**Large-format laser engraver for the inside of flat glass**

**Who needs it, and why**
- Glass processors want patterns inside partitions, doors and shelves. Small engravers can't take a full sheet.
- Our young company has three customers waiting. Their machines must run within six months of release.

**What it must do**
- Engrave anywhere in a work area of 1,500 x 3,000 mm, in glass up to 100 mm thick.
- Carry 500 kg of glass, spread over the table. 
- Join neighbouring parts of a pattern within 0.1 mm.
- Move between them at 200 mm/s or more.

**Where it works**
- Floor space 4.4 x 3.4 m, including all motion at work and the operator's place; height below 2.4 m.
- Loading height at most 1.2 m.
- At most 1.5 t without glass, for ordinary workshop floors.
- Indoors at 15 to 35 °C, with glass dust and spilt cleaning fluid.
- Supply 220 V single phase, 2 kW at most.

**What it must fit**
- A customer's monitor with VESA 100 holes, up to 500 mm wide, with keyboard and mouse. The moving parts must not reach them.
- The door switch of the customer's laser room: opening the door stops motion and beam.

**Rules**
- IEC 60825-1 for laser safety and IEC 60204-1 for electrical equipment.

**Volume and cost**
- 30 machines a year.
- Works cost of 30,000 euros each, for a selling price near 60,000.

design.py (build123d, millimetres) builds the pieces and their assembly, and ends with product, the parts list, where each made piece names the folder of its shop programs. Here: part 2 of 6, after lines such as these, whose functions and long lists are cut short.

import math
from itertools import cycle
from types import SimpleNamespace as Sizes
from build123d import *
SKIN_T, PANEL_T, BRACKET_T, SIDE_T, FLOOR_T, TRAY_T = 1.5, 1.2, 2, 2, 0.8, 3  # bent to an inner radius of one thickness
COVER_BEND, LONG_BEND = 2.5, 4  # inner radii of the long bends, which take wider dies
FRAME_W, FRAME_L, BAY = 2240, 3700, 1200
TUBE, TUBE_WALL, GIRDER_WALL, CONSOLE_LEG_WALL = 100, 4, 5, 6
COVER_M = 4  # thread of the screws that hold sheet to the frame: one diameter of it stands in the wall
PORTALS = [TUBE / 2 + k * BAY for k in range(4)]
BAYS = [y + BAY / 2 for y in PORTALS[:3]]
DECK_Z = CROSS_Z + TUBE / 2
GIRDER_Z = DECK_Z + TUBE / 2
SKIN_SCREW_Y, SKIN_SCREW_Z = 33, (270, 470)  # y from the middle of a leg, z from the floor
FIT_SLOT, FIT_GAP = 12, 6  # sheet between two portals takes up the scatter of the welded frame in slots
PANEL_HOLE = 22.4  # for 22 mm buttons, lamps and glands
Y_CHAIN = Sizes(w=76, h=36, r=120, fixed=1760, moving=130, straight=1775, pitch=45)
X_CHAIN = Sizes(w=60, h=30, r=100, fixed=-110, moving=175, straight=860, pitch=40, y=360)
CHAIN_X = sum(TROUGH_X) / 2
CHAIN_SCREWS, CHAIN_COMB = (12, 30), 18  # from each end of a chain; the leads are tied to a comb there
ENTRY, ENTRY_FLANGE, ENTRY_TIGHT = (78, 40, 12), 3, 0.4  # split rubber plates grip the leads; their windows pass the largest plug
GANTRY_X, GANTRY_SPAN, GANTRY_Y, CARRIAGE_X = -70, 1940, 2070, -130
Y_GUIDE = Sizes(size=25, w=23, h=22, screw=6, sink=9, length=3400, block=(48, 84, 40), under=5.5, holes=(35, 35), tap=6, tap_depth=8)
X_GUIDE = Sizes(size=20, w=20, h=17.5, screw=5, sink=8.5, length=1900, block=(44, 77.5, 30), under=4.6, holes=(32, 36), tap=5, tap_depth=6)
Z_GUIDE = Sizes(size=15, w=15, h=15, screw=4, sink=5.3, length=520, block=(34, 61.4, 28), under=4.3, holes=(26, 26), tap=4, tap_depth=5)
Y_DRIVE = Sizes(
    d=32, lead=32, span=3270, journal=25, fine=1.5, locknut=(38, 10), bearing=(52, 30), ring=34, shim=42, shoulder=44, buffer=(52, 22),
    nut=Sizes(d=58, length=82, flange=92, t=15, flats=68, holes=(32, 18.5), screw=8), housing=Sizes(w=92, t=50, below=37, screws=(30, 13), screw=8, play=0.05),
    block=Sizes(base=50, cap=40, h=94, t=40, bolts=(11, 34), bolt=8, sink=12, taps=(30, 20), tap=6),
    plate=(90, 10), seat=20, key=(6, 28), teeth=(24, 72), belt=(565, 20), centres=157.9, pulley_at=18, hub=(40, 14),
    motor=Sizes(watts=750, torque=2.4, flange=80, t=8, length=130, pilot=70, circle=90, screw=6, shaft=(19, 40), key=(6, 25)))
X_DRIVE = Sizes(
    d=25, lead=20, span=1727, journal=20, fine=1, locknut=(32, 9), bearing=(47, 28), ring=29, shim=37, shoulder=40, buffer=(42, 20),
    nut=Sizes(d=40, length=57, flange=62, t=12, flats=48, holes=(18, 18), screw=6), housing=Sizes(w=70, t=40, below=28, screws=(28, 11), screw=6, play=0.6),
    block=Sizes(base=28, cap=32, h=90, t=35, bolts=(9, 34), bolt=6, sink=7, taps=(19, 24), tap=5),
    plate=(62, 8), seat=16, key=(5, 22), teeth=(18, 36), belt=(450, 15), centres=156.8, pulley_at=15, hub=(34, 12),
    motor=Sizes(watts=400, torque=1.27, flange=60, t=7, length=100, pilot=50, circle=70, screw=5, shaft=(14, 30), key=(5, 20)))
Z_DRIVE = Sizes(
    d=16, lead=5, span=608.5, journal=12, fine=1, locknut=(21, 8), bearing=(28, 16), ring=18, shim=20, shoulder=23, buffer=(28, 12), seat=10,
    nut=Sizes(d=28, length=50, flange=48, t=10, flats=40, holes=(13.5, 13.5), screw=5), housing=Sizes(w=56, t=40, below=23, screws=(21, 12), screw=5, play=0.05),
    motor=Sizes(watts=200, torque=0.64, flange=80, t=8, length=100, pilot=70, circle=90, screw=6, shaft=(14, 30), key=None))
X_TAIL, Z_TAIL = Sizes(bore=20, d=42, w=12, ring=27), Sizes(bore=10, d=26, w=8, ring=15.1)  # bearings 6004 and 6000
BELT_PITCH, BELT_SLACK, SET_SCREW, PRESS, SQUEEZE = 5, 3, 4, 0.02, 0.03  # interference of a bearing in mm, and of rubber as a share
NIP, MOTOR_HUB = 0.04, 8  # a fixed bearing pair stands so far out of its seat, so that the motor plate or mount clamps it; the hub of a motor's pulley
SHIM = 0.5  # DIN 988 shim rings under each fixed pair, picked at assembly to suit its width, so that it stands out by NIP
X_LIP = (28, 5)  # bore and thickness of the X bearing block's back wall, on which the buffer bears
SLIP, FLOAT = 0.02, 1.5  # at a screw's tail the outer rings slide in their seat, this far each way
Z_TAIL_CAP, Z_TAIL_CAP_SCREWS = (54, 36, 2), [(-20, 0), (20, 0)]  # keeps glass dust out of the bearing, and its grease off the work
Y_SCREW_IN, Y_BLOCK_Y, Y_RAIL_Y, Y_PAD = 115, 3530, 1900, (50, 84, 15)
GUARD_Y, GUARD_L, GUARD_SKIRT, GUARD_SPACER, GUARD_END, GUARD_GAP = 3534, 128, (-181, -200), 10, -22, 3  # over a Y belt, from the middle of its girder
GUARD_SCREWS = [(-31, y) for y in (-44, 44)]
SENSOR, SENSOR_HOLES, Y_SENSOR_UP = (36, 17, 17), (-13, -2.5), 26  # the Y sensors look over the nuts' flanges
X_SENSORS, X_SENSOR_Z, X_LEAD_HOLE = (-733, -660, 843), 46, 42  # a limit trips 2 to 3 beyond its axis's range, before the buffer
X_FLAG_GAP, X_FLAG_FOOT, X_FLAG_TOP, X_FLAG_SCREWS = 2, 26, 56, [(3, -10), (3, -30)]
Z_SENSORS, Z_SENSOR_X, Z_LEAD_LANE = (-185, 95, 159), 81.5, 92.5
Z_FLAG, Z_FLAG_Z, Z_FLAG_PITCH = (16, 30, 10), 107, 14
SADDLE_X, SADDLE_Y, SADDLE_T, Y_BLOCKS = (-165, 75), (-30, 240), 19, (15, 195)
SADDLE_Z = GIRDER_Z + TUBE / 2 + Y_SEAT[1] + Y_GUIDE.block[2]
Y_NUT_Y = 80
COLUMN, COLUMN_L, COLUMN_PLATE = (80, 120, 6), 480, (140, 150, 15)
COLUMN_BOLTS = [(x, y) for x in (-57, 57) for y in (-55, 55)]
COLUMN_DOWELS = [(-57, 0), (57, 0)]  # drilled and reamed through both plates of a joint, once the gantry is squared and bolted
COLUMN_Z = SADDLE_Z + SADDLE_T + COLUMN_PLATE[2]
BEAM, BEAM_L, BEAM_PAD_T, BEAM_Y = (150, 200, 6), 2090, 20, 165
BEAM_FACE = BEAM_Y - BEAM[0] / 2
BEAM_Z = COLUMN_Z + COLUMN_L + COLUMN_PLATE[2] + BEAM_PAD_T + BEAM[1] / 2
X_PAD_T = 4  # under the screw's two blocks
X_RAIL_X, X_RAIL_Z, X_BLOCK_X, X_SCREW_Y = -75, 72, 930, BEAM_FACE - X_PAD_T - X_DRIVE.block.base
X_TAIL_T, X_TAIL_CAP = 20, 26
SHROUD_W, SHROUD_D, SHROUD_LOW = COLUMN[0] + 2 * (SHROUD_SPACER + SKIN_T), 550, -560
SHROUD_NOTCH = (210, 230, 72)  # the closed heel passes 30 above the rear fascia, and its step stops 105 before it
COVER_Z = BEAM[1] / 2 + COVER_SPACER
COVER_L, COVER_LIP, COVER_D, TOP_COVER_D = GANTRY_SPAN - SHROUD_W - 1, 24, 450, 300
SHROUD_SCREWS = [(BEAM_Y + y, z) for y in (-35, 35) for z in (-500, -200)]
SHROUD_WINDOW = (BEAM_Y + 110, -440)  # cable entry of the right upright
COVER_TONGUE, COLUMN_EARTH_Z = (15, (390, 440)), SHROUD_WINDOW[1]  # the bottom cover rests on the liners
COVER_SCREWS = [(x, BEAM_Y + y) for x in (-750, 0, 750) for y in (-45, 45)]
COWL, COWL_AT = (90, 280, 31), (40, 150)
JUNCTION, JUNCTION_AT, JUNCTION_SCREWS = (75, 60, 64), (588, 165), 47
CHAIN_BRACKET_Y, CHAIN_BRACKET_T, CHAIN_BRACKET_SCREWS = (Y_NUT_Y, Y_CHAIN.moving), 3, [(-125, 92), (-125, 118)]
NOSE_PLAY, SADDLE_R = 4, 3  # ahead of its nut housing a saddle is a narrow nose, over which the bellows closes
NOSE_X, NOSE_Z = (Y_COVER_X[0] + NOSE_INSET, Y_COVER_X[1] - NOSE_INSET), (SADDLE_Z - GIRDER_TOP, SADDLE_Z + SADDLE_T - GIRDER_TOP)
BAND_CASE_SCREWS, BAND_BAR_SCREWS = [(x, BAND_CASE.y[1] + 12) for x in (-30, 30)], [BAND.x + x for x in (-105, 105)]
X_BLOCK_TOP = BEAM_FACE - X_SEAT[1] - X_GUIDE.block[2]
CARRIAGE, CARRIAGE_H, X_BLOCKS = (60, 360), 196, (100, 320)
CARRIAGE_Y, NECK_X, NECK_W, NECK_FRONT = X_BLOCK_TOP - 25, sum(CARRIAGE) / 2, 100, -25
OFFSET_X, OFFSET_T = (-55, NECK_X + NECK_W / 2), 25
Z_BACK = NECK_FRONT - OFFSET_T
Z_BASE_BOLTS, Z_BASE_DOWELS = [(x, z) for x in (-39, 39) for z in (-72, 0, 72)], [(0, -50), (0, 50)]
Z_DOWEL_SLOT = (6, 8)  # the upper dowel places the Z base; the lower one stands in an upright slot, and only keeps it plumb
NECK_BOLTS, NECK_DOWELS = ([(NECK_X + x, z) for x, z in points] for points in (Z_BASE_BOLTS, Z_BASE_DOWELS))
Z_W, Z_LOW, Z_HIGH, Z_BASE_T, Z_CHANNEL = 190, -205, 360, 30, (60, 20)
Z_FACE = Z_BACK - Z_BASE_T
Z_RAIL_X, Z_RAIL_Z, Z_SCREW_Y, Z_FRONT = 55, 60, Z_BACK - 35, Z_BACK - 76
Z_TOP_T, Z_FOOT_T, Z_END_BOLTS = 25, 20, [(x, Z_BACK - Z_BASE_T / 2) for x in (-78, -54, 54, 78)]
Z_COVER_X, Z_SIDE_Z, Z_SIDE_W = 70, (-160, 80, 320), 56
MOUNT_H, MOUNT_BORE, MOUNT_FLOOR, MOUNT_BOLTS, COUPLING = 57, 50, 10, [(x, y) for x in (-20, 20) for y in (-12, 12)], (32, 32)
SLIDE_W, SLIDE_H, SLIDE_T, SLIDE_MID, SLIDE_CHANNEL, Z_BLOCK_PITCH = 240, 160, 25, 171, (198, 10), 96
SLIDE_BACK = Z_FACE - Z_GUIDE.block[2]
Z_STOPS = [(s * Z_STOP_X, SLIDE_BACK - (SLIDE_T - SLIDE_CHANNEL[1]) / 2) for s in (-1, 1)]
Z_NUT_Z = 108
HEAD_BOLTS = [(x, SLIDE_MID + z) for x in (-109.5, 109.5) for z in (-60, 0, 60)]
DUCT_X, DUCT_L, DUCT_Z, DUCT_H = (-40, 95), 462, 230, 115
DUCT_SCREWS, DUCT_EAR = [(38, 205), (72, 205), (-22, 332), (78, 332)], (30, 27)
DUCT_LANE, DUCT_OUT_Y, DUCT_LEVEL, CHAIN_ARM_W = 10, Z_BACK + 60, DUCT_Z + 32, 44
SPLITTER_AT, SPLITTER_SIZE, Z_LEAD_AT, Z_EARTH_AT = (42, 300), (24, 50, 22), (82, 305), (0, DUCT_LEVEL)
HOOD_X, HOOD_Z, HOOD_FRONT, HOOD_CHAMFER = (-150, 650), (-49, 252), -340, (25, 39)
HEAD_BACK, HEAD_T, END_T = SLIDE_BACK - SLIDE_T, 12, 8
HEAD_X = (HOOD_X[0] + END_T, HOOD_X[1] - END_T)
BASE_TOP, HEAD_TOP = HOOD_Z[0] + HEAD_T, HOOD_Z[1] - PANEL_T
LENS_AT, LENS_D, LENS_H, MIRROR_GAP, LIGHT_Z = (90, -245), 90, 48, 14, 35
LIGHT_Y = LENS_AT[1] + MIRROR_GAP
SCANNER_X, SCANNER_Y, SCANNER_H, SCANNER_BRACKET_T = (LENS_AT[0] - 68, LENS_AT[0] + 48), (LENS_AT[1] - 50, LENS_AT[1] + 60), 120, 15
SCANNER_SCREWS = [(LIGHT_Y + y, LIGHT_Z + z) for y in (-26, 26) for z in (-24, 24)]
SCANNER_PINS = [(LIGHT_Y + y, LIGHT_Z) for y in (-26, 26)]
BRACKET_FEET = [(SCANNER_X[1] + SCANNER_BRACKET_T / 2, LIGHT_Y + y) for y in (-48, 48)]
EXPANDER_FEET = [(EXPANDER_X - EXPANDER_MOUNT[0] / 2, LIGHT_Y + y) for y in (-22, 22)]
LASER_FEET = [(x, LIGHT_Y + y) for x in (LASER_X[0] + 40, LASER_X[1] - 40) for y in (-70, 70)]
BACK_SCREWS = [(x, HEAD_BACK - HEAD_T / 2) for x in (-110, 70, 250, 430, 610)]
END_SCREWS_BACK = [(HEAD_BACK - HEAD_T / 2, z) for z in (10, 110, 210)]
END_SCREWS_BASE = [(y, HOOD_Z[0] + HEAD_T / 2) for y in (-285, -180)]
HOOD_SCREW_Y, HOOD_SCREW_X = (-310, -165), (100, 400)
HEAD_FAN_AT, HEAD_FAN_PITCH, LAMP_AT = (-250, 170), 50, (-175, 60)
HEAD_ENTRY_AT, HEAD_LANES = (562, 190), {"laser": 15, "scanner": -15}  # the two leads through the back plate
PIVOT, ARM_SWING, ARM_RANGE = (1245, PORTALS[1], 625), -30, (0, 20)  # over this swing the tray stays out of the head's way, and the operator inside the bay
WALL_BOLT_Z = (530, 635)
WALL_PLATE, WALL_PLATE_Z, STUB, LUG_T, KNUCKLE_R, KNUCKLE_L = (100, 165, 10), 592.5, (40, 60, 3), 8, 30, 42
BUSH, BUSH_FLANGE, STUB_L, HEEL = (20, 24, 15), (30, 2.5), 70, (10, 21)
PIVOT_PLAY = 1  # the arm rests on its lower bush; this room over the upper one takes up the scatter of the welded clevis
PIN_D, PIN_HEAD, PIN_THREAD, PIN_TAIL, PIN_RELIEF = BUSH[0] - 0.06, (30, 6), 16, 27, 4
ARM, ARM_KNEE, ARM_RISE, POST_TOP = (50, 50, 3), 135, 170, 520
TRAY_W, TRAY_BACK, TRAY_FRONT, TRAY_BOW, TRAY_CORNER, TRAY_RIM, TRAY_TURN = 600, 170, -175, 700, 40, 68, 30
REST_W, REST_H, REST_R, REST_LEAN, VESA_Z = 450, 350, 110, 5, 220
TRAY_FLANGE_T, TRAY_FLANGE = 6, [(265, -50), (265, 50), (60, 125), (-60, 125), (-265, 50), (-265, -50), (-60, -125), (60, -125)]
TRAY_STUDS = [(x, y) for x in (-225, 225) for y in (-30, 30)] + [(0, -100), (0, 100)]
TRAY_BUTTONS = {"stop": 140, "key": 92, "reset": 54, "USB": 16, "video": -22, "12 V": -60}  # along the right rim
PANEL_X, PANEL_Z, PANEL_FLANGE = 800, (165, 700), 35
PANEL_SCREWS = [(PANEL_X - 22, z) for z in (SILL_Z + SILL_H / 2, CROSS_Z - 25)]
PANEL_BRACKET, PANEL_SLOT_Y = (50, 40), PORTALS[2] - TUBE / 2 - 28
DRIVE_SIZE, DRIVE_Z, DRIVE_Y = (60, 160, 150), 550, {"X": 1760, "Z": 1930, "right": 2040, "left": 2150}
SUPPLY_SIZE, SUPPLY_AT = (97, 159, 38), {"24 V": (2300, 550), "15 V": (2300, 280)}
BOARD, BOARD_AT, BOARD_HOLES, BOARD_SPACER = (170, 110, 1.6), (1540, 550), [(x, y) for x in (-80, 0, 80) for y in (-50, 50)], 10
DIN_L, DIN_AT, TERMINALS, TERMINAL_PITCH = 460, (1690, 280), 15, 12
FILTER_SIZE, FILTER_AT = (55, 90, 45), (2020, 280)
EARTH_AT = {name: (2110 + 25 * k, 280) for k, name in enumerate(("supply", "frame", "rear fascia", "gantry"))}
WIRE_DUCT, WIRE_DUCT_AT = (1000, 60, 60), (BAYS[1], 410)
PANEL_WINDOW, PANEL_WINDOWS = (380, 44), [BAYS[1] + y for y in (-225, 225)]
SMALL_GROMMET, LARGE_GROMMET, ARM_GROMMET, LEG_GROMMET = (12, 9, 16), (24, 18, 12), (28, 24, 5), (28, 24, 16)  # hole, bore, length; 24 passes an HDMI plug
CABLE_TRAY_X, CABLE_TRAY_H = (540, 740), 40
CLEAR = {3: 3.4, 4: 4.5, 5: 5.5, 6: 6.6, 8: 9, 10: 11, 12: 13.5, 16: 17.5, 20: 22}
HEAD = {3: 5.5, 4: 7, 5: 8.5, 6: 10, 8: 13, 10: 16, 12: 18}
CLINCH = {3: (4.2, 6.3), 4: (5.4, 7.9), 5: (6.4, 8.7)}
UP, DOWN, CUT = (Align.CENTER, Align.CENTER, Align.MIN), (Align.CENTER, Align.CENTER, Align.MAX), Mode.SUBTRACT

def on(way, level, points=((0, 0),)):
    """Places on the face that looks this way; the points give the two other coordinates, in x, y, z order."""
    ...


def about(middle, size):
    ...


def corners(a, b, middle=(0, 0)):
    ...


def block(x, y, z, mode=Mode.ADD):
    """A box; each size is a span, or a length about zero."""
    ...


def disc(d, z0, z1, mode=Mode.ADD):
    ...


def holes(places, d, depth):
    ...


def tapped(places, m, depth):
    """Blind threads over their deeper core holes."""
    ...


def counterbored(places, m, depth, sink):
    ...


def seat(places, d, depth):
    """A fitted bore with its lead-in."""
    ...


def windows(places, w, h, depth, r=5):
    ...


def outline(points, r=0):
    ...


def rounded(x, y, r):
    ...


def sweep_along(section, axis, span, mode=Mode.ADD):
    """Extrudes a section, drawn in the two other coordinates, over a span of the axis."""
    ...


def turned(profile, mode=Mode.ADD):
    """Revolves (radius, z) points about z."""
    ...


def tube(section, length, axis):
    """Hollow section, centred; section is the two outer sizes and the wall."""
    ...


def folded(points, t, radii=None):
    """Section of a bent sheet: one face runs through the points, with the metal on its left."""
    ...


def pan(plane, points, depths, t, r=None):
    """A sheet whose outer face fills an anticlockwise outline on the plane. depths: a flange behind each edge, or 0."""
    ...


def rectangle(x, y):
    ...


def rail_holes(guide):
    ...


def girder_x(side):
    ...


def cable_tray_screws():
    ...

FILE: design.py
def make_cable_tray():
    x0, x1 = CABLE_TRAY_X
    with BuildPart() as tray:
        sweep_along(folded([(x0, CABLE_TRAY_H), (x0, 0), (x1, 0), (x1, CABLE_TRAY_H)], PANEL_T, [LONG_BEND] * 2), "Y", (PORTALS[1] + 5, FRAME_L - 10))
        holes(on("+Z", PANEL_T, cable_tray_screws()), CLEAR[COVER_M], PANEL_T)
    return tray.part


def ears(at, height):
    return [(at[0], at[1] + s * (height / 2 + 8)) for s in (-1, 1)]


PANEL_TAPS = {
    "drives": [p for y in DRIVE_Y.values() for p in ears((y, DRIVE_Z), DRIVE_SIZE[1])],
    "supplies": [p for at in SUPPLY_AT.values() for p in ears(at, SUPPLY_SIZE[1])] + ears(FILTER_AT, FILTER_SIZE[1]),
    "rail": [(DIN_AT[0] + s * (DIN_L / 2 - 20), DIN_AT[1]) for s in (-1, 1)],
    "duct": [(WIRE_DUCT_AT[0] + y, WIRE_DUCT_AT[1]) for y in (-450, 0, 450)]}
BOARD_TAPS = [(BOARD_AT[0] + y, BOARD_AT[1] + z) for y, z in BOARD_HOLES]
PANEL_SLOTS = [(PANEL_SLOT_Y, z) for _, z in PANEL_SCREWS]


def make_electrical_panel():
    """Stands between the two middle portals; its face is x = 0."""
    y0, y1 = about(BAYS[1], BAY - TUBE)
    with BuildPart() as panel:
        sweep_along(folded([(-PANEL_FLANGE, y0), (0, y0), (0, y1 - FIT_GAP)], BRACKET_T), "Z", PANEL_Z)
        holes(on("-Y", y0, [(x - PANEL_X, z) for x, z in PANEL_SCREWS]), CLEAR[COVER_M], BRACKET_T)
        windows(on("+X", 0, PANEL_SLOTS), FIT_SLOT, CLEAR[4], BRACKET_T)
        holes(on("+X", 0, [p for points in PANEL_TAPS.values() for p in points]), CLINCH[4][0], BRACKET_T)
        holes(on("+X", 0, BOARD_TAPS), CLINCH[3][0], BRACKET_T)
        holes(on("+X", 0, EARTH_AT.values()), CLEAR[5], BRACKET_T)
        windows(on("+X", 0, [(y, WIRE_DUCT_AT[1]) for y in PANEL_WINDOWS]), *PANEL_WINDOW, BRACKET_T)
    return panel.part


def make_panel_bracket():
    """Behind the panel's slotted end; x = 0 is the panel's face."""
    (length, h), y = PANEL_BRACKET, PORTALS[2] - TUBE / 2
    with BuildPart() as bracket:
        sweep_along(folded([(-BRACKET_T, y - length), (-BRACKET_T, y), (-PANEL_FLANGE, y)], BRACKET_T), "Z", about(0, h))
        holes(on("+Y", y, [(PANEL_SCREWS[0][0] - PANEL_X, 0)]), CLEAR[COVER_M], BRACKET_T)
        holes(on("+X", -BRACKET_T, [(PANEL_SLOT_Y, 0)]), CLINCH[4][0], BRACKET_T)
    return bracket.part


def make_interface_board():
    with BuildPart() as board:
        extrude(rounded(*BOARD[:2], 3), amount=BOARD[2])
        holes(on("+Z", BOARD[2], BOARD_HOLES), 3.2, BOARD[2])
    return board.part


# ======== Screw drives; each is drawn along z, with z = 0 at the outer face of its fixed bearing
def block_bolts(drive, t):
    b = drive.block
    return [(y, z - t / 2) for y in (-b.bolts[1], b.bolts[1]) for z in ((-b.bolts[0], b.bolts[0]) if t == b.t else (0,))]


def make_bearing_block(drive, slip=0, room=SHIM - NIP, lip=None):
    """Takes a pair of angular contact bearings; its foot looks along +x."""
    b = drive.block
    with BuildPart() as housing:
        sweep_along(outline([(-b.cap, 6 - b.h / 2), (6 - b.cap, -b.h / 2), (b.base, -b.h / 2), (b.base, b.h / 2), (6 - b.cap, b.h / 2), (-b.cap, b.h / 2 - 6)]), "Z", (-b.t, 0))
        if lip:
            holes(on("+Z", 0), lip[0], b.t)
        holes(on("+Z", 0), drive.shoulder, b.t - lip[1] if lip else b.t)
        seat(on("+Z", 0), drive.bearing[0] + slip, drive.bearing[1] + room)
        tapped(on("+Z", 0, corners(*b.taps)), b.tap, 2 * b.tap + 2)
        counterbored(on("-X", -b.cap, block_bolts(drive, b.t)), b.bolt, b.cap + b.base, b.sink)
    return housing.part


def make_y_bearing_block():
    return make_bearing_block(Y_DRIVE)


def make_y_tail_block():
    """Its pair holds the long screw against whip, and slides as the screw warms."""
    return make_bearing_block(Y_DRIVE, SLIP, 2 * FLOAT)


def make_x_bearing_block():
    return make_bearing_block(X_DRIVE, lip=X_LIP)


def make_x_tail_block():
    """Low enough for the carriage to pass over it."""
    b = X_DRIVE.block
    with BuildPart() as housing:
        block((-X_TAIL_CAP, b.base), b.h, (-X_TAIL_T, 0))
        holes(on("+Z", 0), X_TAIL.d - 6, X_TAIL_T)
        seat(on("+Z", 0), X_TAIL.d + SLIP, X_TAIL.w + FLOAT)
        counterbored(on("-X", -X_TAIL_CAP, block_bolts(X_DRIVE, X_TAIL_T)), b.bolt, X_TAIL_CAP + b.base, 6.5)
    return housing.part


def make_x_pad(t):
    b = X_DRIVE.block
    with BuildPart() as pad:
        extrude(rounded(t, b.h, 3), amount=X_PAD_T)
        holes(on("+Z", X_PAD_T, [(z + t / 2, y) for y, z in block_bolts(X_DRIVE, t)]), b.bolt, X_PAD_T)
    return pad.part


def make_x_bearing_pad():
    return make_x_pad(X_DRIVE.block.t)


def make_x_tail_pad():
    return make_x_pad(X_TAIL_T)


def make_bearing_cap():
    b, t = Y_DRIVE.block, Y_DRIVE.plate[1]
    with BuildPart() as cap:
        extrude(rounded(2 * b.taps[0] + 20, 2 * b.taps[1] + 24, 8), amount=t)
        holes(on("+Z", t), Y_DRIVE.shoulder, t)
        holes(on("+Z", t, corners(*b.taps)), CLEAR[b.tap], t)
    return cap.part


def motor_bolts(motor, middle=(0, 0)):
    return corners(motor.circle / 8 ** 0.5, motor.circle / 8 ** 0.5, middle)


def make_motor_plate(drive):
    """Holds the bearings in their block; the motor slides in its slots to tension the belt."""
    (w, t), m = drive.plate, drive.motor
    with BuildPart() as plate:
        extrude(rounded(w, (-drive.block.h / 2 + 10, drive.centres + m.flange / 2 + 8), 5), amount=t)
        holes(on("+Z", t), drive.shoulder, t)
        holes(on("+Z", t, corners(*drive.block.taps)), CLEAR[drive.block.tap], t)
        windows(on("+Z", t, [(0, drive.centres)]), m.pilot + 0.2, m.pilot + 0.2 + 2 * BELT_SLACK, t, r=m.pilot)
        windows(on("+Z", t, motor_bolts(m, (0, drive.centres))), CLEAR[m.screw], CLEAR[m.screw] + 2 * BELT_SLACK, t)
    return plate.part


def make_y_motor_plate():
    return make_motor_plate(Y_DRIVE)


def make_x_motor_plate():
    return make_motor_plate(X_DRIVE)


def make_belt_guard(side=1):
    """Roof, skirt and a rear wall, which ends beside the girder and just above the cross member."""
    (x, z), top, half = GUARD_SKIRT, TUBE / 2 + GUARD_SPACER + PANEL_T, GUARD_L / 2
    wall = -TUBE / 2 - GUARD_GAP
    roof = [(x, -half), (GUARD_END, -half), (GUARD_END, half - 8), (wall, half - 8), (wall, half), (x, half)]
    with BuildPart() as guard:
        pan(Plane.XY.offset(top), roof, [0, 0, 0, 0, top + TUBE / 2 - GUARD_GAP, top - z], PANEL_T)
        holes(on("+Z", top, GUARD_SCREWS), CLEAR[5], PANEL_T)
        if side < 0:
            mirror(about=Plane.XZ, mode=Mode.REPLACE)
    return guard.part


def make_left_belt_guard():
    return make_belt_guard(-1)


def housing_screws(drive):
    h = drive.housing
    return corners(*h.screws, (0, -h.t / 2))


def make_nut_housing(drive, rise):
    """The nut's flange lies on z = 0; the face that is screwed to the slide is y = rise."""
    h, nut = drive.housing, drive.nut
    with BuildPart() as housing:
        block(h.w, (-h.below, rise), (-h.t, 0))
        seat(on("+Z", 0), nut.d + h.play, h.t)
        tapped(on("+Z", 0, corners(*nut.holes)), nut.screw, 2 * nut.screw + 2)
        tapped(on("+Y", rise, housing_screws(drive)), h.screw, 2 * h.screw + 1)
    return housing.part


def make_y_nut_housing():
    return make_nut_housing(Y_DRIVE, SADDLE_Z - GIRDER_Z)


def make_x_nut_housing():
    """The nut has play in its bore: it is lined up with the screw, and then screwed fast."""
    with BuildPart() as housing:
        add(make_nut_housing(X_DRIVE, X_SCREW_Y - X_BLOCK_TOP))
        tapped(on("+X", X_DRIVE.housing.w / 2, X_FLAG_SCREWS), 4, 8)
    return housing.part


def make_x_flag():
    """What the X sensors see; it is drawn on the nut housing, and its slots set the gap."""
    side, face = X_DRIVE.housing.w / 2, X_SCREW_Y - BEAM_FACE + SENSOR[2] + X_FLAG_GAP
    with BuildPart() as flag:
        sweep_along(folded([(side, face + X_FLAG_FOOT), (side, face), (X_FLAG_TOP, face)], BRACKET_T), "Z", (-X_DRIVE.housing.t, 0))
        windows(on("+X", side + BRACKET_T, X_FLAG_SCREWS), CLEAR[4] + 3, CLEAR[4], BRACKET_T)
    return flag.part


def make_z_nut_housing():
    return make_nut_housing(Z_DRIVE, Z_SCREW_Y - SLIDE_BACK)


# ======== Gantry
def block_screws(guide, middles, across):
    """The screws of rail blocks; across is the coordinate that runs across the rail."""
    half = [v / 2 for v in (guide.holes if across == 0 else guide.holes[::-1])]
    return [p for middle in middles for p in corners(*half, middle)]


def saddle_holes(side):
    h = Y_DRIVE.housing
    sets = {"blocks": block_screws(Y_GUIDE, [(0, y) for y in Y_BLOCKS], 0), "nut": corners(*h.screws, (-Y_SCREW_IN, Y_NUT_Y + h.t / 2)),
            "column": [(x, BEAM_Y + y) for x, y in COLUMN_BOLTS], "dowels": [(x, BEAM_Y + y) for x, y in COLUMN_DOWELS], "chain": CHAIN_BRACKET_SCREWS}
    return {name: [(side * x, y) for x, y in points] for name, points in sets.items()}


def make_saddle(side):
    at = {name: on("+Z", SADDLE_T, points) for name, points in saddle_holes(side).items()}
    (x0, x1), (front, rear) = SADDLE_X, SADDLE_Y
    plan = [(NOSE_X[0], front), (NOSE_X[1], front), (NOSE_X[1], Y_NUT_Y), (x1, Y_NUT_Y), (x1, rear), (x0, rear), (x0, Y_NUT_Y), (NOSE_X[0], Y_NUT_Y)]
    with BuildPart() as saddle:
        sweep_along(outline([(side * x, y) for x, y in plan[::side]], SADDLE_R), "Z", (0, SADDLE_T))
        counterbored(at["blocks"], Y_GUIDE.tap, SADDLE_T, 7)
        counterbored(at["nut"], Y_DRIVE.housing.screw, SADDLE_T, 9)
        holes(at["column"], 10, SADDLE_T)
        holes(at["dowels"], 8, SADDLE_T)
        tapped(on("+Y", rear, [(side * x, SADDLE_T / 2) for x in BAND_BAR_SCREWS]), COVER_M, 8)
        if side > 0:
            holes(at["chain"], 6, SADDLE_T)
    return saddle.part


def make_right_saddle():
    return make_saddle(1)


def make_left_saddle():
    return make_saddle(-1)


def make_column():
    middle = COLUMN_Z + COLUMN_L / 2 - BEAM_Z
    with BuildPart() as column:
        tube(COLUMN, COLUMN_L, "Z")
        for way, x in (("-X", -COLUMN[0] / 2), ("+X", COLUMN[0] / 2)):
            holes(on(way, x, [(y - BEAM_Y, z - middle) for y, z in SHROUD_SCREWS]), 5, COLUMN[2])
        holes(on("+Y", COLUMN[1] / 2, [(0, COLUMN_EARTH_Z - middle)]), COVER_M, COLUMN[2])
    return column.part


def make_joint_plate(t, d):
    with BuildPart() as plate:
        extrude(rounded(*COLUMN_PLATE[:2], 6), amount=t)
        holes(on("+Z", t, COLUMN_BOLTS), d, t)
        holes(on("+Z", t, COLUMN_DOWELS), 8, t)
    return plate.part


def make_column_foot():
    return make_joint_plate(COLUMN_PLATE[2], CLEAR[10])


def make_column_head():
    return make_joint_plate(COLUMN_PLATE[2], CLEAR[12])


def make_beam_pad():
    return make_joint_plate(BEAM_PAD_T, 12)


X_TAIL_X = X_BLOCK_X - X_DRIVE.span
X_LEAD_HOLES = [(x + math.copysign(X_LEAD_HOLE, -x), X_SENSOR_Z) for x in X_SENSORS]


def make_beam():
    b = X_DRIVE.block
    bolts = [(X_BLOCK_X + x, z) for z, x in block_bolts(X_DRIVE, b.t)] + [(X_TAIL_X - x, z) for z, x in block_bolts(X_DRIVE, X_TAIL_T)]
    face = lambda points: on("-Y", -BEAM[0] / 2, [(x - GANTRY_X, z) for x, z in points])
    with BuildPart() as beam:
        tube(BEAM, BEAM_L, "X")
        holes(face(bolts), b.bolt, BEAM[2])
        holes(face([(x + math.copysign(1, x) * d, X_SENSOR_Z) for x in X_SENSORS for d in SENSOR_HOLES]), 3, BEAM[2])
        holes(face(X_LEAD_HOLES), SMALL_GROMMET[0], BEAM[2])  # sensor leads run inside the tube
        for way, z in (("-Z", -BEAM[1] / 2), ("+Z", BEAM[1] / 2)):
            holes(on(way, z, [(x, y - BEAM_Y) for x, y in COVER_SCREWS]), 5, BEAM[2])
        holes(on("+Z", BEAM[1] / 2, [(JUNCTION_AT[0], JUNCTION_AT[1] - BEAM_Y)]), LARGE_GROMMET[0], BEAM[2])
    return beam.part


def shroud_side():
    """The upright's side view as (y, z). Its heel is cut away to pass over the rear fascia."""
    toe, y, up = SHROUD_NOTCH
    return [(0, SHROUD_LOW), (toe, SHROUD_LOW), (y, SHROUD_LOW + up), (SHROUD_D, SHROUD_LOW + up), (SHROUD_D, COVER_Z + PANEL_T), (0, COVER_Z + PANEL_T)]


def make_shroud(side):
    """Outer side, front, top, back and heel of an upright; x = 0 is the middle of its column."""
    with BuildPart() as shroud:
        pan(Plane.YZ.offset(SHROUD_W / 2), shroud_side(), [0, 0] + [SHROUD_W] * 4, SKIN_T)
        holes(on("+X", SHROUD_W / 2, SHROUD_SCREWS), CLEAR[5], SKIN_T)
        if side > 0:
            windows(on("+Z", COVER_Z + PANEL_T, [COWL_AT]), COWL[0] - 40, COWL[1] - 60, SKIN_T)  # warm air of the X motor
        else:
            mirror(about=Plane.YZ, mode=Mode.REPLACE)
    return shroud.part


def make_right_shroud():
    return make_shroud(1)


def make_left_shroud():
    return make_shroud(-1)


def make_shroud_liner(side):
    """Inner side of an upright, open where the beam and its covers pass."""
    gap, (toe, notch, up) = SKIN_T + 0.5, SHROUD_NOTCH
    shape = [(gap, SHROUD_LOW), (toe - gap, SHROUD_LOW), (notch - gap, SHROUD_LOW + up + gap), (SHROUD_D - gap, SHROUD_LOW + up + gap), (SHROUD_D - gap, COVER_Z - gap),
             (COVER_D, COVER_Z - gap), (COVER_D, -COVER_Z - PANEL_T), (gap, -COVER_Z - PANEL_T)]
    with BuildPart() as liner:
        pan(Plane.YZ.offset(SHROUD_W / 2), shape, [0, 0, 0, 20, 0, 0, 0, 20], SKIN_T)
        holes(on("+X", SHROUD_W / 2, SHROUD_SCREWS), CLEAR[5], SKIN_T)
        if side > 0:
            windows(on("+X", SHROUD_W / 2, [SHROUD_WINDOW]), *ENTRY[:2], SKIN_T)
            mirror(about=Plane.YZ, mode=Mode.REPLACE)
    return liner.part


def make_right_liner():
    return make_shroud_liner(1)


def make_left_liner():
    return make_shroud_liner(-1)


def make_vent_cowl():
    """Open to the back."""
    w, length, h = COWL
    with BuildPart() as cowl:
        pan(Plane.XY.offset(h), rectangle(w, length), [h, h, 0, h], SKIN_T)
    return cowl.part


def junction_screws():
    return [(JUNCTION_AT[0] + s * JUNCTION_SCREWS, JUNCTION_AT[1]) for s in (-1, 1)]


def make_top_cover():
    top = COVER_Z + PANEL_T
    with BuildPart() as cover:
        sweep_along(folded([(TOP_COVER_D, top - 15), (TOP_COVER_D, top), (0, top), (0, top - COVER_LIP)], PANEL_T, [COVER_BEND] * 2), "X", about(0, COVER_L))
        holes(on("+Z", top, COVER_SCREWS), CLEAR[5], PANEL_T)
        holes(on("+Z", top, junction_screws()), CLINCH[4][0], PANEL_T)
        holes(on("+Z", top, [JUNCTION_AT]), 44, PANEL_T)
    return cover.part


def make_bottom_cover():
    """Also the tray of the X chain."""
    low, top = -COVER_Z - PANEL_T, COVER_Z + PANEL_T
    with BuildPart() as cover:
        sweep_along(folded([(0, low + COVER_LIP), (0, low), (COVER_D, low), (COVER_D, top), (COVER_D - 25, top)], PANEL_T, [COVER_BEND] * 3), "X", about(0, COVER_L))
        block(COVER_L + 2 * COVER_TONGUE[0], COVER_TONGUE[1], (low, -COVER_Z))
        holes(on("-Z", low, COVER_SCREWS + [(X_CHAIN.fixed - GANTRY_X - x, X_CHAIN.y) for x in CHAIN_SCREWS]), CLEAR[5], PANEL_T)
    return cover.part


Y_CHAIN_TOP = DECK_Z + PANEL_T + 2 * Y_CHAIN.r + Y_CHAIN.h


def make_chain_bracket():
    """From the right saddle over the trough's lip to the chain; z = 0 is the saddle's top."""
    chain, rise, wall = CHAIN_X - girder_x(1), Y_CHAIN_TOP - SADDLE_Z - SADDLE_T, SADDLE_X[0] + 8
    with BuildPart() as bracket:
        sweep_along(folded([(chain - 30, rise), (wall, rise), (wall, 0), (wall + 48, 0)], CHAIN_BRACKET_T), "Y", CHAIN_BRACKET_Y)
        holes(on("+Z", CHAIN_BRACKET_T, CHAIN_BRACKET_SCREWS), CLEAR[6], CHAIN_BRACKET_T)
        holes(on("+Z", rise + CHAIN_BRACKET_T, [(chain, Y_CHAIN.moving - y) for y in CHAIN_SCREWS]), CLEAR[5], CHAIN_BRACKET_T)
    return bracket.part


# ======== Carriage and Z column
def carriage_holes():
    h = X_DRIVE.housing
    return {"blocks": block_screws(X_GUIDE, [(x, s * X_RAIL_Z) for x in X_BLOCKS for s in (-1, 1)], 1), "nut": corners(*h.screws[::-1], (CARRIAGE[1] - h.t / 2, 0))}


def make_carriage():
    t = X_BLOCK_TOP - CARRIAGE_Y
    with BuildPart() as carriage:
        block(CARRIAGE, (CARRIAGE_Y, X_BLOCK_TOP), CARRIAGE_H)
        counterbored(on("-Y", CARRIAGE_Y, carriage_holes()["blocks"]), X_GUIDE.tap, t, 10)
        counterbored(on("-Y", CARRIAGE_Y, carriage_holes()["nut"]), X_DRIVE.housing.screw, t, 10)
        tapped(on("-Y", CARRIAGE_Y, NECK_BOLTS), 6, 15)
        holes(on("-Y", CARRIAGE_Y, NECK_DOWELS), 6, t)
    return carriage.part


def make_neck():
    """Reaches out between the lips of the beam covers."""
    t = CARRIAGE_Y - NECK_FRONT
    with BuildPart() as neck:
        block(about(NECK_X, NECK_W), (NECK_FRONT, CARRIAGE_Y), CARRIAGE_H)
        holes(on("-Y", NECK_FRONT, NECK_BOLTS), CLEAR[6], t)
        holes(on("-Y", NECK_FRONT, NECK_DOWELS), 6, t)
    return neck.part

def make_offset_plate():
    """From the neck to the Z column; it passes in front of the left upright with room for a finger."""
    with BuildPart() as plate:
        block(OFFSET_X, (Z_BACK, NECK_FRONT), CARRIAGE_H)
        counterbored(on("-Y", Z_BACK, NECK_BOLTS), 6, OFFSET_T, 7)
        tapped(on("-Y", Z_BACK, Z_BASE_BOLTS), 6, 15)
        holes(on("-Y", Z_BACK, NECK_DOWELS + Z_BASE_DOWELS), 6, OFFSET_T)
    return plate.part


def z_rail_screws():
    return [(s * Z_RAIL_X, Z_RAIL_Z + z) for s in (-1, 1) for z in rail_holes(Z_GUIDE)]


def z_sensor_screws():
    return [(Z_SENSOR_X, z - d) for z in Z_SENSORS for d in SENSOR_HOLES]


def splitter_screws():
    return ears(SPLITTER_AT, SPLITTER_SIZE[1])


def make_z_base():
    w, depth = Z_CHANNEL
    with BuildPart() as base:
        block(Z_W, (Z_FACE, Z_BACK), (Z_LOW, Z_HIGH))
        block(w, (Z_FACE, Z_FACE + depth), (Z_LOW, Z_HIGH), CUT)
        tapped(on("-Y", Z_FACE, z_rail_screws()), Z_GUIDE.screw, 9)
        tapped(on("-Y", Z_FACE, z_sensor_screws()), 3, 8)
        counterbored(on("-Y", Z_FACE, Z_BASE_BOLTS), 6, Z_BASE_T, 7)
        lower, upper = on("-Y", Z_FACE + depth, Z_BASE_DOWELS)
        holes([upper], 6, Z_BASE_T - depth)
        windows([lower], *Z_DOWEL_SLOT, Z_BASE_T - depth)
        tapped(on("+Y", Z_BACK, DUCT_SCREWS), 5, 10)
        holes(on("+Y", Z_BACK, [Z_LEAD_AT]), 12, Z_BASE_T)  # sensor leads
        tapped(on("+Y", Z_BACK, splitter_screws()), 4, 9)
        holes(on("+Y", Z_BACK, [Z_EARTH_AT]), 4, Z_BASE_T - depth)  # earth screw
        for way, z in (("-Z", Z_LOW), ("+Z", Z_HIGH)):
            tapped(on(way, z, Z_END_BOLTS), 6, 14)
        for way, x in (("-X", -Z_W / 2), ("+X", Z_W / 2)):
            tapped(on(way, x, [(Z_END_BOLTS[0][1], z) for z in Z_SIDE_Z]), 4, 9)
    return base.part


def z_end_plate(t):
    """Its outer face is z = 0."""
    block(Z_W, (Z_FRONT, Z_BACK), (-t, 0))
    counterbored(on("+Z", 0, Z_END_BOLTS), 6, t, t - 13)
    tapped(on("-Y", Z_FRONT, [(s * Z_COVER_X, -t / 2) for s in (-1, 1)]), 4, 9)


def make_z_top_plate():
    with BuildPart() as plate:
        z_end_plate(Z_TOP_T)
        holes(on("+Z", 0, [(0, Z_SCREW_Y)]), Z_DRIVE.shoulder, Z_TOP_T)
        seat(on("+Z", 0, [(0, Z_SCREW_Y)]), Z_DRIVE.bearing[0], Z_DRIVE.bearing[1] + SHIM - NIP)
        tapped(on("+Z", 0, [(x, Z_SCREW_Y + y) for x, y in MOUNT_BOLTS]), 5, 13)
        tapped(on("-Z", -Z_TOP_T, Z_STOPS), 5, 11)
    return plate.part


def make_z_foot_plate():
    with BuildPart() as plate:
        z_end_plate(Z_FOOT_T)
        holes(on("+Z", 0, [(0, Z_SCREW_Y)]), Z_TAIL.d - 5, Z_FOOT_T)
        seat(on("+Z", 0, [(0, Z_SCREW_Y)]), Z_TAIL.d + SLIP, Z_TAIL.w + 2 * FLOAT)
        tapped(on("+Z", 0, [(x, Z_SCREW_Y + y) for x, y in Z_TAIL_CAP_SCREWS]), 4, 9)
    return plate.part


def make_z_tail_cap():
    w, h, t = Z_TAIL_CAP
    with BuildPart() as cap:
        extrude(rounded(w, h, 6), amount=t)
        holes(on("+Z", t, Z_TAIL_CAP_SCREWS), CLEAR[4], t)
    return cap.part


def make_motor_mount():
    """Round the coupling; its floor holds the Z bearings down."""
    m = Z_DRIVE.motor
    with BuildPart() as mount:
        block(m.flange, m.flange, (0, MOUNT_H))
        holes(on("+Z", MOUNT_H), Z_DRIVE.shoulder, MOUNT_H)
        holes(on("+Z", MOUNT_H), MOUNT_BORE + 10, MOUNT_H - MOUNT_FLOOR)
        seat(on("+Z", MOUNT_H), m.pilot + 0.05, 4)
        holes(on("+Z", MOUNT_FLOOR, MOUNT_BOLTS), CLEAR[5], MOUNT_FLOOR)
        tapped(on("+Z", MOUNT_H, motor_bolts(m)), m.screw, 14)
        holes(on("+Y", m.flange / 2, [(0, 19), (0, 37)]), 14, 20)  # for the key of the coupling's two clamps
    return mount.part


def slide_holes():
    h = Z_DRIVE.housing
    return {"blocks": block_screws(Z_GUIDE, corners(Z_RAIL_X, Z_BLOCK_PITCH / 2, (0, SLIDE_MID)), 0), "nut": corners(*h.screws, (0, Z_NUT_Z + h.t / 2))}


Z_FLAG_SCREWS = [(Z_SENSOR_X + 0.5, Z_FLAG_Z + s * Z_FLAG_PITCH / 2) for s in (-1, 1)]


def make_z_flag():
    """What the Z sensors see."""
    w, h, t = Z_FLAG
    with BuildPart() as flag:
        extrude(rounded(w, h, 2), amount=t)
        holes(on("+Z", t, [(0, s * Z_FLAG_PITCH / 2) for s in (-1, 1)]), 4, t)
    return flag.part


def make_z_slide():
    """Its two ridges reach round the column's cover to the head."""
    w, depth = SLIDE_CHANNEL
    with BuildPart() as slide:
        block(SLIDE_W, (HEAD_BACK, SLIDE_BACK), about(SLIDE_MID, SLIDE_H))
        block(w, (HEAD_BACK, HEAD_BACK + depth), about(SLIDE_MID, SLIDE_H), CUT)
        counterbored(on("-Y", HEAD_BACK + depth, slide_holes()["blocks"] + Z_FLAG_SCREWS), Z_GUIDE.tap, SLIDE_T - depth, 7)
        counterbored(on("-Y", HEAD_BACK + depth, slide_holes()["nut"]), Z_DRIVE.housing.screw, SLIDE_T - depth, 7)
        tapped(on("-Y", HEAD_BACK, HEAD_BOLTS), 6, 15)
    return slide.part


def z_cover_screws():
    return [(s * Z_COVER_X, z) for s in (-1, 1) for z in (Z_LOW - Z_FOOT_T / 2, Z_HIGH + Z_TOP_T / 2)]


def make_z_cover():
    with BuildPart() as cover:
        sweep_along(rounded(Z_W, (Z_LOW - Z_FOOT_T, Z_HIGH + Z_TOP_T), 2), "Y", (Z_FRONT - BRACKET_T, Z_FRONT))
        holes(on("+Y", Z_FRONT, z_cover_screws()), CLEAR[4], BRACKET_T)
    return cover.part


def make_z_side_strip():
    with BuildPart() as strip:
        sweep_along(rounded((Z_BACK - Z_SIDE_W, Z_BACK), (Z_LOW - Z_FOOT_T, Z_HIGH + Z_TOP_T), 2), "X", (0, SKIN_T))
        holes(on("+X", SKIN_T, [(Z_END_BOLTS[0][1], z) for z in Z_SIDE_Z]), CLEAR[4], SKIN_T)
    return strip.part


X_CHAIN_TOP = -COVER_Z + 2 * X_CHAIN.r + X_CHAIN.h


def x_chain_screws():
    return [(X_CHAIN.moving - x, X_CHAIN.y) for x in CHAIN_SCREWS]


def make_cable_duct():
    """An open channel from the back of the Z column over the beam."""
    (x0, x1), t = DUCT_X, BRACKET_T
    with BuildPart() as duct:
        sweep_along(folded([(x0, DUCT_Z + DUCT_H), (x0, DUCT_Z), (x1, DUCT_Z), (x1, DUCT_Z + DUCT_H)], t), "Y", (Z_BACK + 8, Z_BACK + DUCT_L))
        sweep_along(folded([(Z_BACK + 8, DUCT_Z + t), (Z_BACK, DUCT_Z + t), (Z_BACK, DUCT_Z - 40)], t), "X", (x0 + 8, x1 - 8))
        for ear in ([(x0, Z_BACK + 8), (x0, Z_BACK), (x0 + DUCT_EAR[0], Z_BACK)], [(x1 - DUCT_EAR[0], Z_BACK), (x1, Z_BACK), (x1, Z_BACK + 8)]):
            sweep_along(folded(ear, t), "Z", (DUCT_Z + DUCT_H - DUCT_EAR[1], DUCT_Z + DUCT_H))
        holes(on("+Y", Z_BACK + t, DUCT_SCREWS), CLEAR[5], t)
        windows(on("+X", x1, [(y, DUCT_LEVEL) for y in (DUCT_OUT_Y, X_CHAIN.y)]), *ENTRY[:2], t)
    return duct.part


def make_chain_arm():
    """From under the duct across and down to the X chain."""
    t, (front, back), end = BRACKET_T, about(X_CHAIN.y + 8, 66), X_CHAIN.moving + 5
    with BuildPart() as arm:
        sweep_along(folded([(front, X_CHAIN_TOP), (back, X_CHAIN_TOP), (back, DUCT_Z), (front, DUCT_Z)], t), "X", (end - CHAIN_ARM_W, end))
        sweep_along(folded([(back, DUCT_Z - 30), (back, DUCT_Z), (front, DUCT_Z)], t), "X", (DUCT_X[0] + 6, end))
        holes(on("+Z", X_CHAIN_TOP + t, x_chain_screws()), CLEAR[5], t)
        holes(on("+Z", DUCT_Z, x_chain_screws()), 11, t)  # for the key
    return arm.part


# ======== Head
def make_head_back():
    y = HEAD_BACK - HEAD_T
    with BuildPart() as back:
        block(HEAD_X, (y, HEAD_BACK), (BASE_TOP, HEAD_TOP))
        holes(on("-Y", y, HEAD_BOLTS), CLEAR[6], HEAD_T)
        windows(on("-Y", y, [HEAD_ENTRY_AT]), *ENTRY[:2], HEAD_T)
        windows(on("-Y", y, [(190 + 24 * k, 105) for k in range(13)]), 10, 190, HEAD_T)  # air outlet
        tapped(on("-Z", BASE_TOP, BACK_SCREWS), 5, 12)
        tapped(on("+Z", HEAD_TOP, [(x, HEAD_BACK - HEAD_T / 2) for x in HOOD_SCREW_X]), 4, 9)
        for way, x in zip(("-X", "+X"), HEAD_X):
            tapped(on(way, x, END_SCREWS_BACK), 5, 12)
    return back.part


def make_optical_base():
    with BuildPart() as base:
        block(HEAD_X, (HOOD_FRONT + HOOD_CHAMFER[0] + 2, HEAD_BACK), (HOOD_Z[0], BASE_TOP))
        holes(on("+Z", BASE_TOP, [LENS_AT]), LENS_D + 3, HEAD_T)
        holes(on("+Z", BASE_TOP, LASER_FEET), 6, HEAD_T)
        counterbored(on("-Z", HOOD_Z[0], BACK_SCREWS + BRACKET_FEET + EXPANDER_FEET), 5, HEAD_T, 6)
        for way, x in zip(("-X", "+X"), HEAD_X):
            tapped(on(way, x, END_SCREWS_BASE), 5, 12)
    return base.part


def hood_profile():
    """The hood's outer face as (y, z), from the top at the back round to the foot of its chamfer."""
    return [(HEAD_BACK, HOOD_Z[1]), (HOOD_FRONT, HOOD_Z[1]), (HOOD_FRONT, HOOD_Z[0] + HOOD_CHAMFER[1]), (HOOD_FRONT + HOOD_CHAMFER[0], HOOD_Z[0])]


def make_head_end(side):
    front, low = HOOD_FRONT + PANEL_T + 0.3, HOOD_Z[0]
    shape = [(HEAD_BACK, low), (HEAD_BACK, HEAD_TOP), (front + 2, HEAD_TOP), (front, HEAD_TOP - 2), (front, low + HOOD_CHAMFER[1] + 1), (front + HOOD_CHAMFER[0] + 0.5, low)]
    with BuildPart() as end:
        sweep_along(outline(shape), "X", (0, END_T))
        holes(on("+X", END_T, END_SCREWS_BACK + END_SCREWS_BASE), CLEAR[5], END_T)
        tapped(on("+Z", HEAD_TOP, [(END_T / 2, y) for y in HOOD_SCREW_Y]), 4, 9)
        if side > 0:
            holes(on("+X", END_T, [LAMP_AT]), PANEL_HOLE, END_T)
            holes(on("+X", END_T, corners(HEAD_FAN_PITCH / 2, HEAD_FAN_PITCH / 2, HEAD_FAN_AT)), CLEAR[4], END_T)
            for k, length in ((-1, 34), (0, 54), (1, 34)):
                windows(on("+X", END_T, [(HEAD_FAN_AT[0], HEAD_FAN_AT[1] + 16 * k)]), length, 8, END_T)
    return end.part


def make_right_head_end():
    return make_head_end(1)


def make_left_head_end():
    return make_head_end(-1)


def hood_screws():
    return [(x, y) for x in (HOOD_X[0] + END_T / 2, HOOD_X[1] - END_T / 2) for y in HOOD_SCREW_Y] + [(x, HEAD_BACK - HEAD_T / 2) for x in HOOD_SCREW_X]


def make_hood():
    with BuildPart() as hood:
        sweep_along(folded(hood_profile(), PANEL_T), "X", HOOD_X)
        holes(on("+Z", HOOD_Z[1], hood_screws()), CLEAR[4], PANEL_T)
    return hood.part


def make_scanner_bracket():
    x0, x1 = SCANNER_X[1], SCANNER_X[1] + SCANNER_BRACKET_T
    with BuildPart() as bracket:
        block((x0, x1), about(LIGHT_Y, 120), (BASE_TOP, LIGHT_Z + 40))
        holes(on("+X", x1, [(LIGHT_Y, LIGHT_Z)]), 14, SCANNER_BRACKET_T)  # for the beam
        holes(on("+X", x1, SCANNER_SCREWS), CLEAR[5], SCANNER_BRACKET_T)
        holes(on("+X", x1, SCANNER_PINS), 4, SCANNER_BRACKET_T)
        tapped(on("-Z", BASE_TOP, BRACKET_FEET), 5, 12)
    return bracket.part


# ======== Console; the bracket and the arm are drawn about the pivot
WALL_X = FRAME_W / 2 + WALL_PLATE[2] - PIVOT[0]


def wall_bolts():
    return [(s * SKIN_SCREW_Y, z - PIVOT[2]) for s in (-1, 1) for z in WALL_BOLT_Z]


def make_wall_plate():
    w, h, t = WALL_PLATE
    with BuildPart() as plate:
        sweep_along(rounded(w, about(WALL_PLATE_Z - PIVOT[2], h), 6), "X", (-t, 0))
        holes(on("+X", 0, wall_bolts()), CLEAR[6], t)
        holes(on("+X", 0), LEG_GROMMET[0], t)
    return plate.part


def make_stub():
    with BuildPart() as stub:
        tube(STUB, STUB_L, "X")
        holes(on("-Y", -STUB[0] / 2), ARM_GROMMET[0], STUB[2])  # console leads
    return stub.part


def make_lug():
    with BuildPart() as lug:
        with BuildSketch():
            Polygon((WALL_X, -STUB[0] / 2), (0, -KNUCKLE_R), (0, KNUCKLE_R), (WALL_X, STUB[0] / 2), align=None)
            Circle(KNUCKLE_R)
            Circle(BUSH[0] / 2 + 0.1, mode=CUT)
        extrude(amount=LUG_T)
    return lug.part


KNUCKLE_H = STUB[1] - 2 * BUSH_FLANGE[1] - PIVOT_PLAY


def make_knuckle():
    """At each end of the swing one face of its heel lies flat on the stub's end."""
    heel = [Vector(WALL_X + STUB_L, y).rotate(Axis.Z, -ARM_SWING - end) for end, across in ((ARM_RANGE[1], HEEL[::-1]), (ARM_RANGE[0], [-y for y in HEEL])) for y in across]
    flank = -heel[-1].Y
    shape = [(KNUCKLE_R / 2, -flank), (KNUCKLE_L, -KNUCKLE_R), (KNUCKLE_L, KNUCKLE_R), (KNUCKLE_R / 2, flank), (-KNUCKLE_R / 2, flank), *((p.X, p.Y) for p in heel)]
    with BuildPart() as knuckle:
        sweep_along(outline(shape), "Z", about(0, KNUCKLE_H))
        holes(on("+Z", KNUCKLE_H / 2), BUSH[1], KNUCKLE_H)
        holes(on("+Y", flank), 8, flank)  # friction screw
    return knuckle.part


PIN_SHANK = STUB[1] + 2 * LUG_T - 1


def make_pivot_pin():
    """The head's underside is z = 0; the tail is M16."""
    r, rim, high, tail, core = PIN_D / 2, PIN_HEAD[0] / 2, PIN_HEAD[1], PIN_THREAD / 2, PIN_THREAD / 2 - 1.5
    neck, tip = -PIN_SHANK - PIN_RELIEF, -PIN_SHANK - PIN_TAIL
    with BuildPart() as pin:
        turned([(0, high), (rim - 1, high), (rim, high - 1), (rim, 0), (r, 0), (r, 0.5 - PIN_SHANK), (r - 0.5, -PIN_SHANK), (core, -PIN_SHANK), (core, neck), (tail, neck),
                (tail, tip + 1.5), (core, tip), (0, tip)])
    return pin.part


ARM_LENGTHS = {"root": ARM_KNEE - KNUCKLE_L, "strut": ARM_RISE * 2 ** 0.5, "post": POST_TOP - TRAY_FLANGE_T - ARM_RISE}
ARM_MITRE, POST_LEAD_Z = 22.5, POST_TOP - TRAY_FLANGE_T - 30


def make_arm_tube(length, start, end):
    """Along x from 0; each end is square or mitred for a bend toward +z."""
    w, h, wall = ARM
    lean = [h * math.tan(math.radians(a)) for a in (start, end)]
    with BuildPart() as arm:
        sweep_along(rounded(w, h, 1.5 * wall), "X", (-h, length + h))
        sweep_along(rounded(w - 2 * wall, h - 2 * wall, 0.5 * wall), "X", (-h, length + h), CUT)
        sweep_along(outline([(-lean[0], -h), (length + lean[1], -h), (length - lean[1], h), (lean[0], h)]), "Y", about(0, 2 * w), Mode.INTERSECT)
        if not start:
            holes(on("-Y", -w / 2, [(length / 2, 0)]), ARM_GROMMET[0], wall)  # console leads
    return arm.part


def make_arm_root():
    return make_arm_tube(ARM_LENGTHS["root"], 0, ARM_MITRE)


def make_arm_strut():
    return make_arm_tube(ARM_LENGTHS["strut"], ARM_MITRE, ARM_MITRE)


def make_arm_post():
    with BuildPart() as post:
        add(make_arm_tube(ARM_LENGTHS["post"], ARM_MITRE, 0))
        holes(on("-Z", -ARM[1] / 2, [(POST_LEAD_Z - ARM_RISE, 0)]), ARM_GROMMET[0], ARM[2])  # console leads
    return post.part


def make_tray_flange():
    """Reaches under most of the tray, so that a hand may lean on its rim."""
    with BuildPart() as flange:
        extrude(outline(TRAY_FLANGE, 12), amount=TRAY_FLANGE_T)
        holes(on("+Z", TRAY_FLANGE_T, TRAY_STUDS), CLEAR[5] + 0.5, TRAY_FLANGE_T)
    return flange.part


def tray_outline():
    """The rim's outer face: its corner points, and the inner radius of each bend."""
    half, turn = TRAY_W / 2, math.asin((TRAY_W / 2 - TRAY_CORNER - 5) / (TRAY_BOW - TRAY_CORNER))
    tip = TRAY_FRONT - TRAY_BOW * (1 / math.cos(turn) - 1)
    corner = tip + half * math.tan(turn)
    return [(-half, TRAY_BACK), (-half, corner), (0, tip), (half, corner), (half, TRAY_BACK)], [TRAY_CORNER - BRACKET_T, TRAY_BOW - BRACKET_T, TRAY_CORNER - BRACKET_T]


def make_tray_rim():
    points, radii = tray_outline()
    with BuildPart() as rim:
        sweep_along(folded(points, BRACKET_T, radii), "Z", (-TRAY_RIM, 0))
        holes(on("+X", TRAY_W / 2, [(y, -TRAY_RIM / 2) for y in TRAY_BUTTONS.values()]), PANEL_HOLE, BRACKET_T)
    return rim.part


def make_tray():
    """Keyboard shelf with its tapered monitor rest; the underside is z = 0."""
    (points, radii), t = tray_outline(), TRAY_T
    lean = math.radians(REST_LEAN)
    root = Vector(0, TRAY_BACK + 4 * t, 0)
    rest = Plane(root + Vector(0, math.sin(lean), math.cos(lean)) * 8 * t, (1, 0, 0), (0, -math.cos(lean), math.sin(lean)))
    crown = Vector(0, REST_H - 8 * t - REST_R)
    taper = math.acos(REST_R / math.hypot(REST_W / 2, crown.Y)) - math.atan2(crown.Y, REST_W / 2)
    shoulder = crown + Vector(math.cos(taper), math.sin(taper)) * REST_R
    with BuildPart() as tray:
        with BuildSketch():
            with BuildLine():
                FilletPolyline(*points, radius=[r + BRACKET_T for r in radii])
                Line(points[-1], points[0])
            make_face()
        extrude(amount=t)
        sweep_along(folded([(TRAY_BACK, 0), (root.Y, 0), (rest.origin.Y, rest.origin.Z)], t), "X", about(0, REST_W))
        with BuildSketch(rest):
            with BuildLine():
                Polyline((-shoulder.X, shoulder.Y), (-REST_W / 2, 0), (REST_W / 2, 0), shoulder)
                ThreePointArc(shoulder, (0, crown.Y + REST_R), (-shoulder.X, shoulder.Y))
            make_face()
            with Locations((0, VESA_Z)), GridLocations(100, 100, 2, 2):
                Circle(CLEAR[4] / 2, mode=CUT)  # VESA 100
        extrude(amount=t)
        holes(on("+Z", t, TRAY_STUDS), 5, t)
    return tray.part


# ======== Bought fasteners
def hexagon(flats, z0, z1, mode=Mode.ADD):
    with BuildSketch() as shape:
        RegularPolygon(flats / 2, 6, major_radius=False)
    sweep_along(shape.sketch, "Z", (z0, z1), mode)


def make_cap_screw(m, length):
    r = HEAD[m] / 2
    with BuildPart() as screw:
        turned([(0, -length), (m / 2, -length), (m / 2, 0), (r, 0), (r, 0.9 * m), (r - 0.1 * m, m), (0, m)])
        hexagon({3: 2.5, 4: 3, 5: 4, 6: 5, 8: 6, 10: 8, 12: 10}[m], 0.45 * m, m, CUT)
    return screw.part


def make_button_screw(m, length):
    r, h = {4: 3.8, 5: 4.75, 6: 5.25}[m], 0.55 * m
    with BuildPart() as screw:
        turned([(0, -length), (m / 2, -length), (m / 2, 0), (r, 0), (r, 0.15 * h), (0.8 * r, 0.6 * h), (0.42 * r, h), (0, h)])
        hexagon({4: 2.5, 5: 3, 6: 4}[m] - 0.3, 0.3 * h, h, CUT)
    return screw.part


def make_set_screw(m, length):
    with BuildPart() as screw:
        disc(m, -length, 0)
        hexagon(m / 2, -0.4 * length, 0, CUT)
    return screw.part


def make_nut(m, h=None):
    flats, usual = {5: (8, 4.7), 6: (10, 5.2), 16: (24, 14.8), 20: (30, 18), 22: (27, 5)}[m]
    with BuildPart() as nut:
        hexagon(flats, 0, h or usual)
        disc(m, 0, h or usual, CUT)
    return nut.part


def make_lock_nut(m):
    """With a nylon ring."""
    collar, h = {5: (7.5, 6.2), 6: (9.4, 7), 16: (22.6, 19.6)}[m]
    with BuildPart() as nut:
        add(make_nut(m))
        disc(collar, 0, h)
        disc(m, 0, h, CUT)
    return nut.part


def make_ring(bore, d, z0, z1):
    with BuildPart() as ring:
        disc(d, z0, z1)
        if bore:
            disc(bore, z0, z1, CUT)
    return ring.part


def make_clinch_nut(m):
    with BuildPart() as nut:
        disc(CLINCH[m][1], 0, 2)
        disc(CLINCH[m][0], -0.9, 0)
        disc(m, -0.9, 2, CUT)
    return nut.part


def make_spacer(m, length):
    with BuildPart() as spacer:
        hexagon({4: 7, 5: 8}[m], 0, length)
        disc(m, -m - 3, 0)
        disc(m, length - m - 4, length, CUT)
    return spacer.part
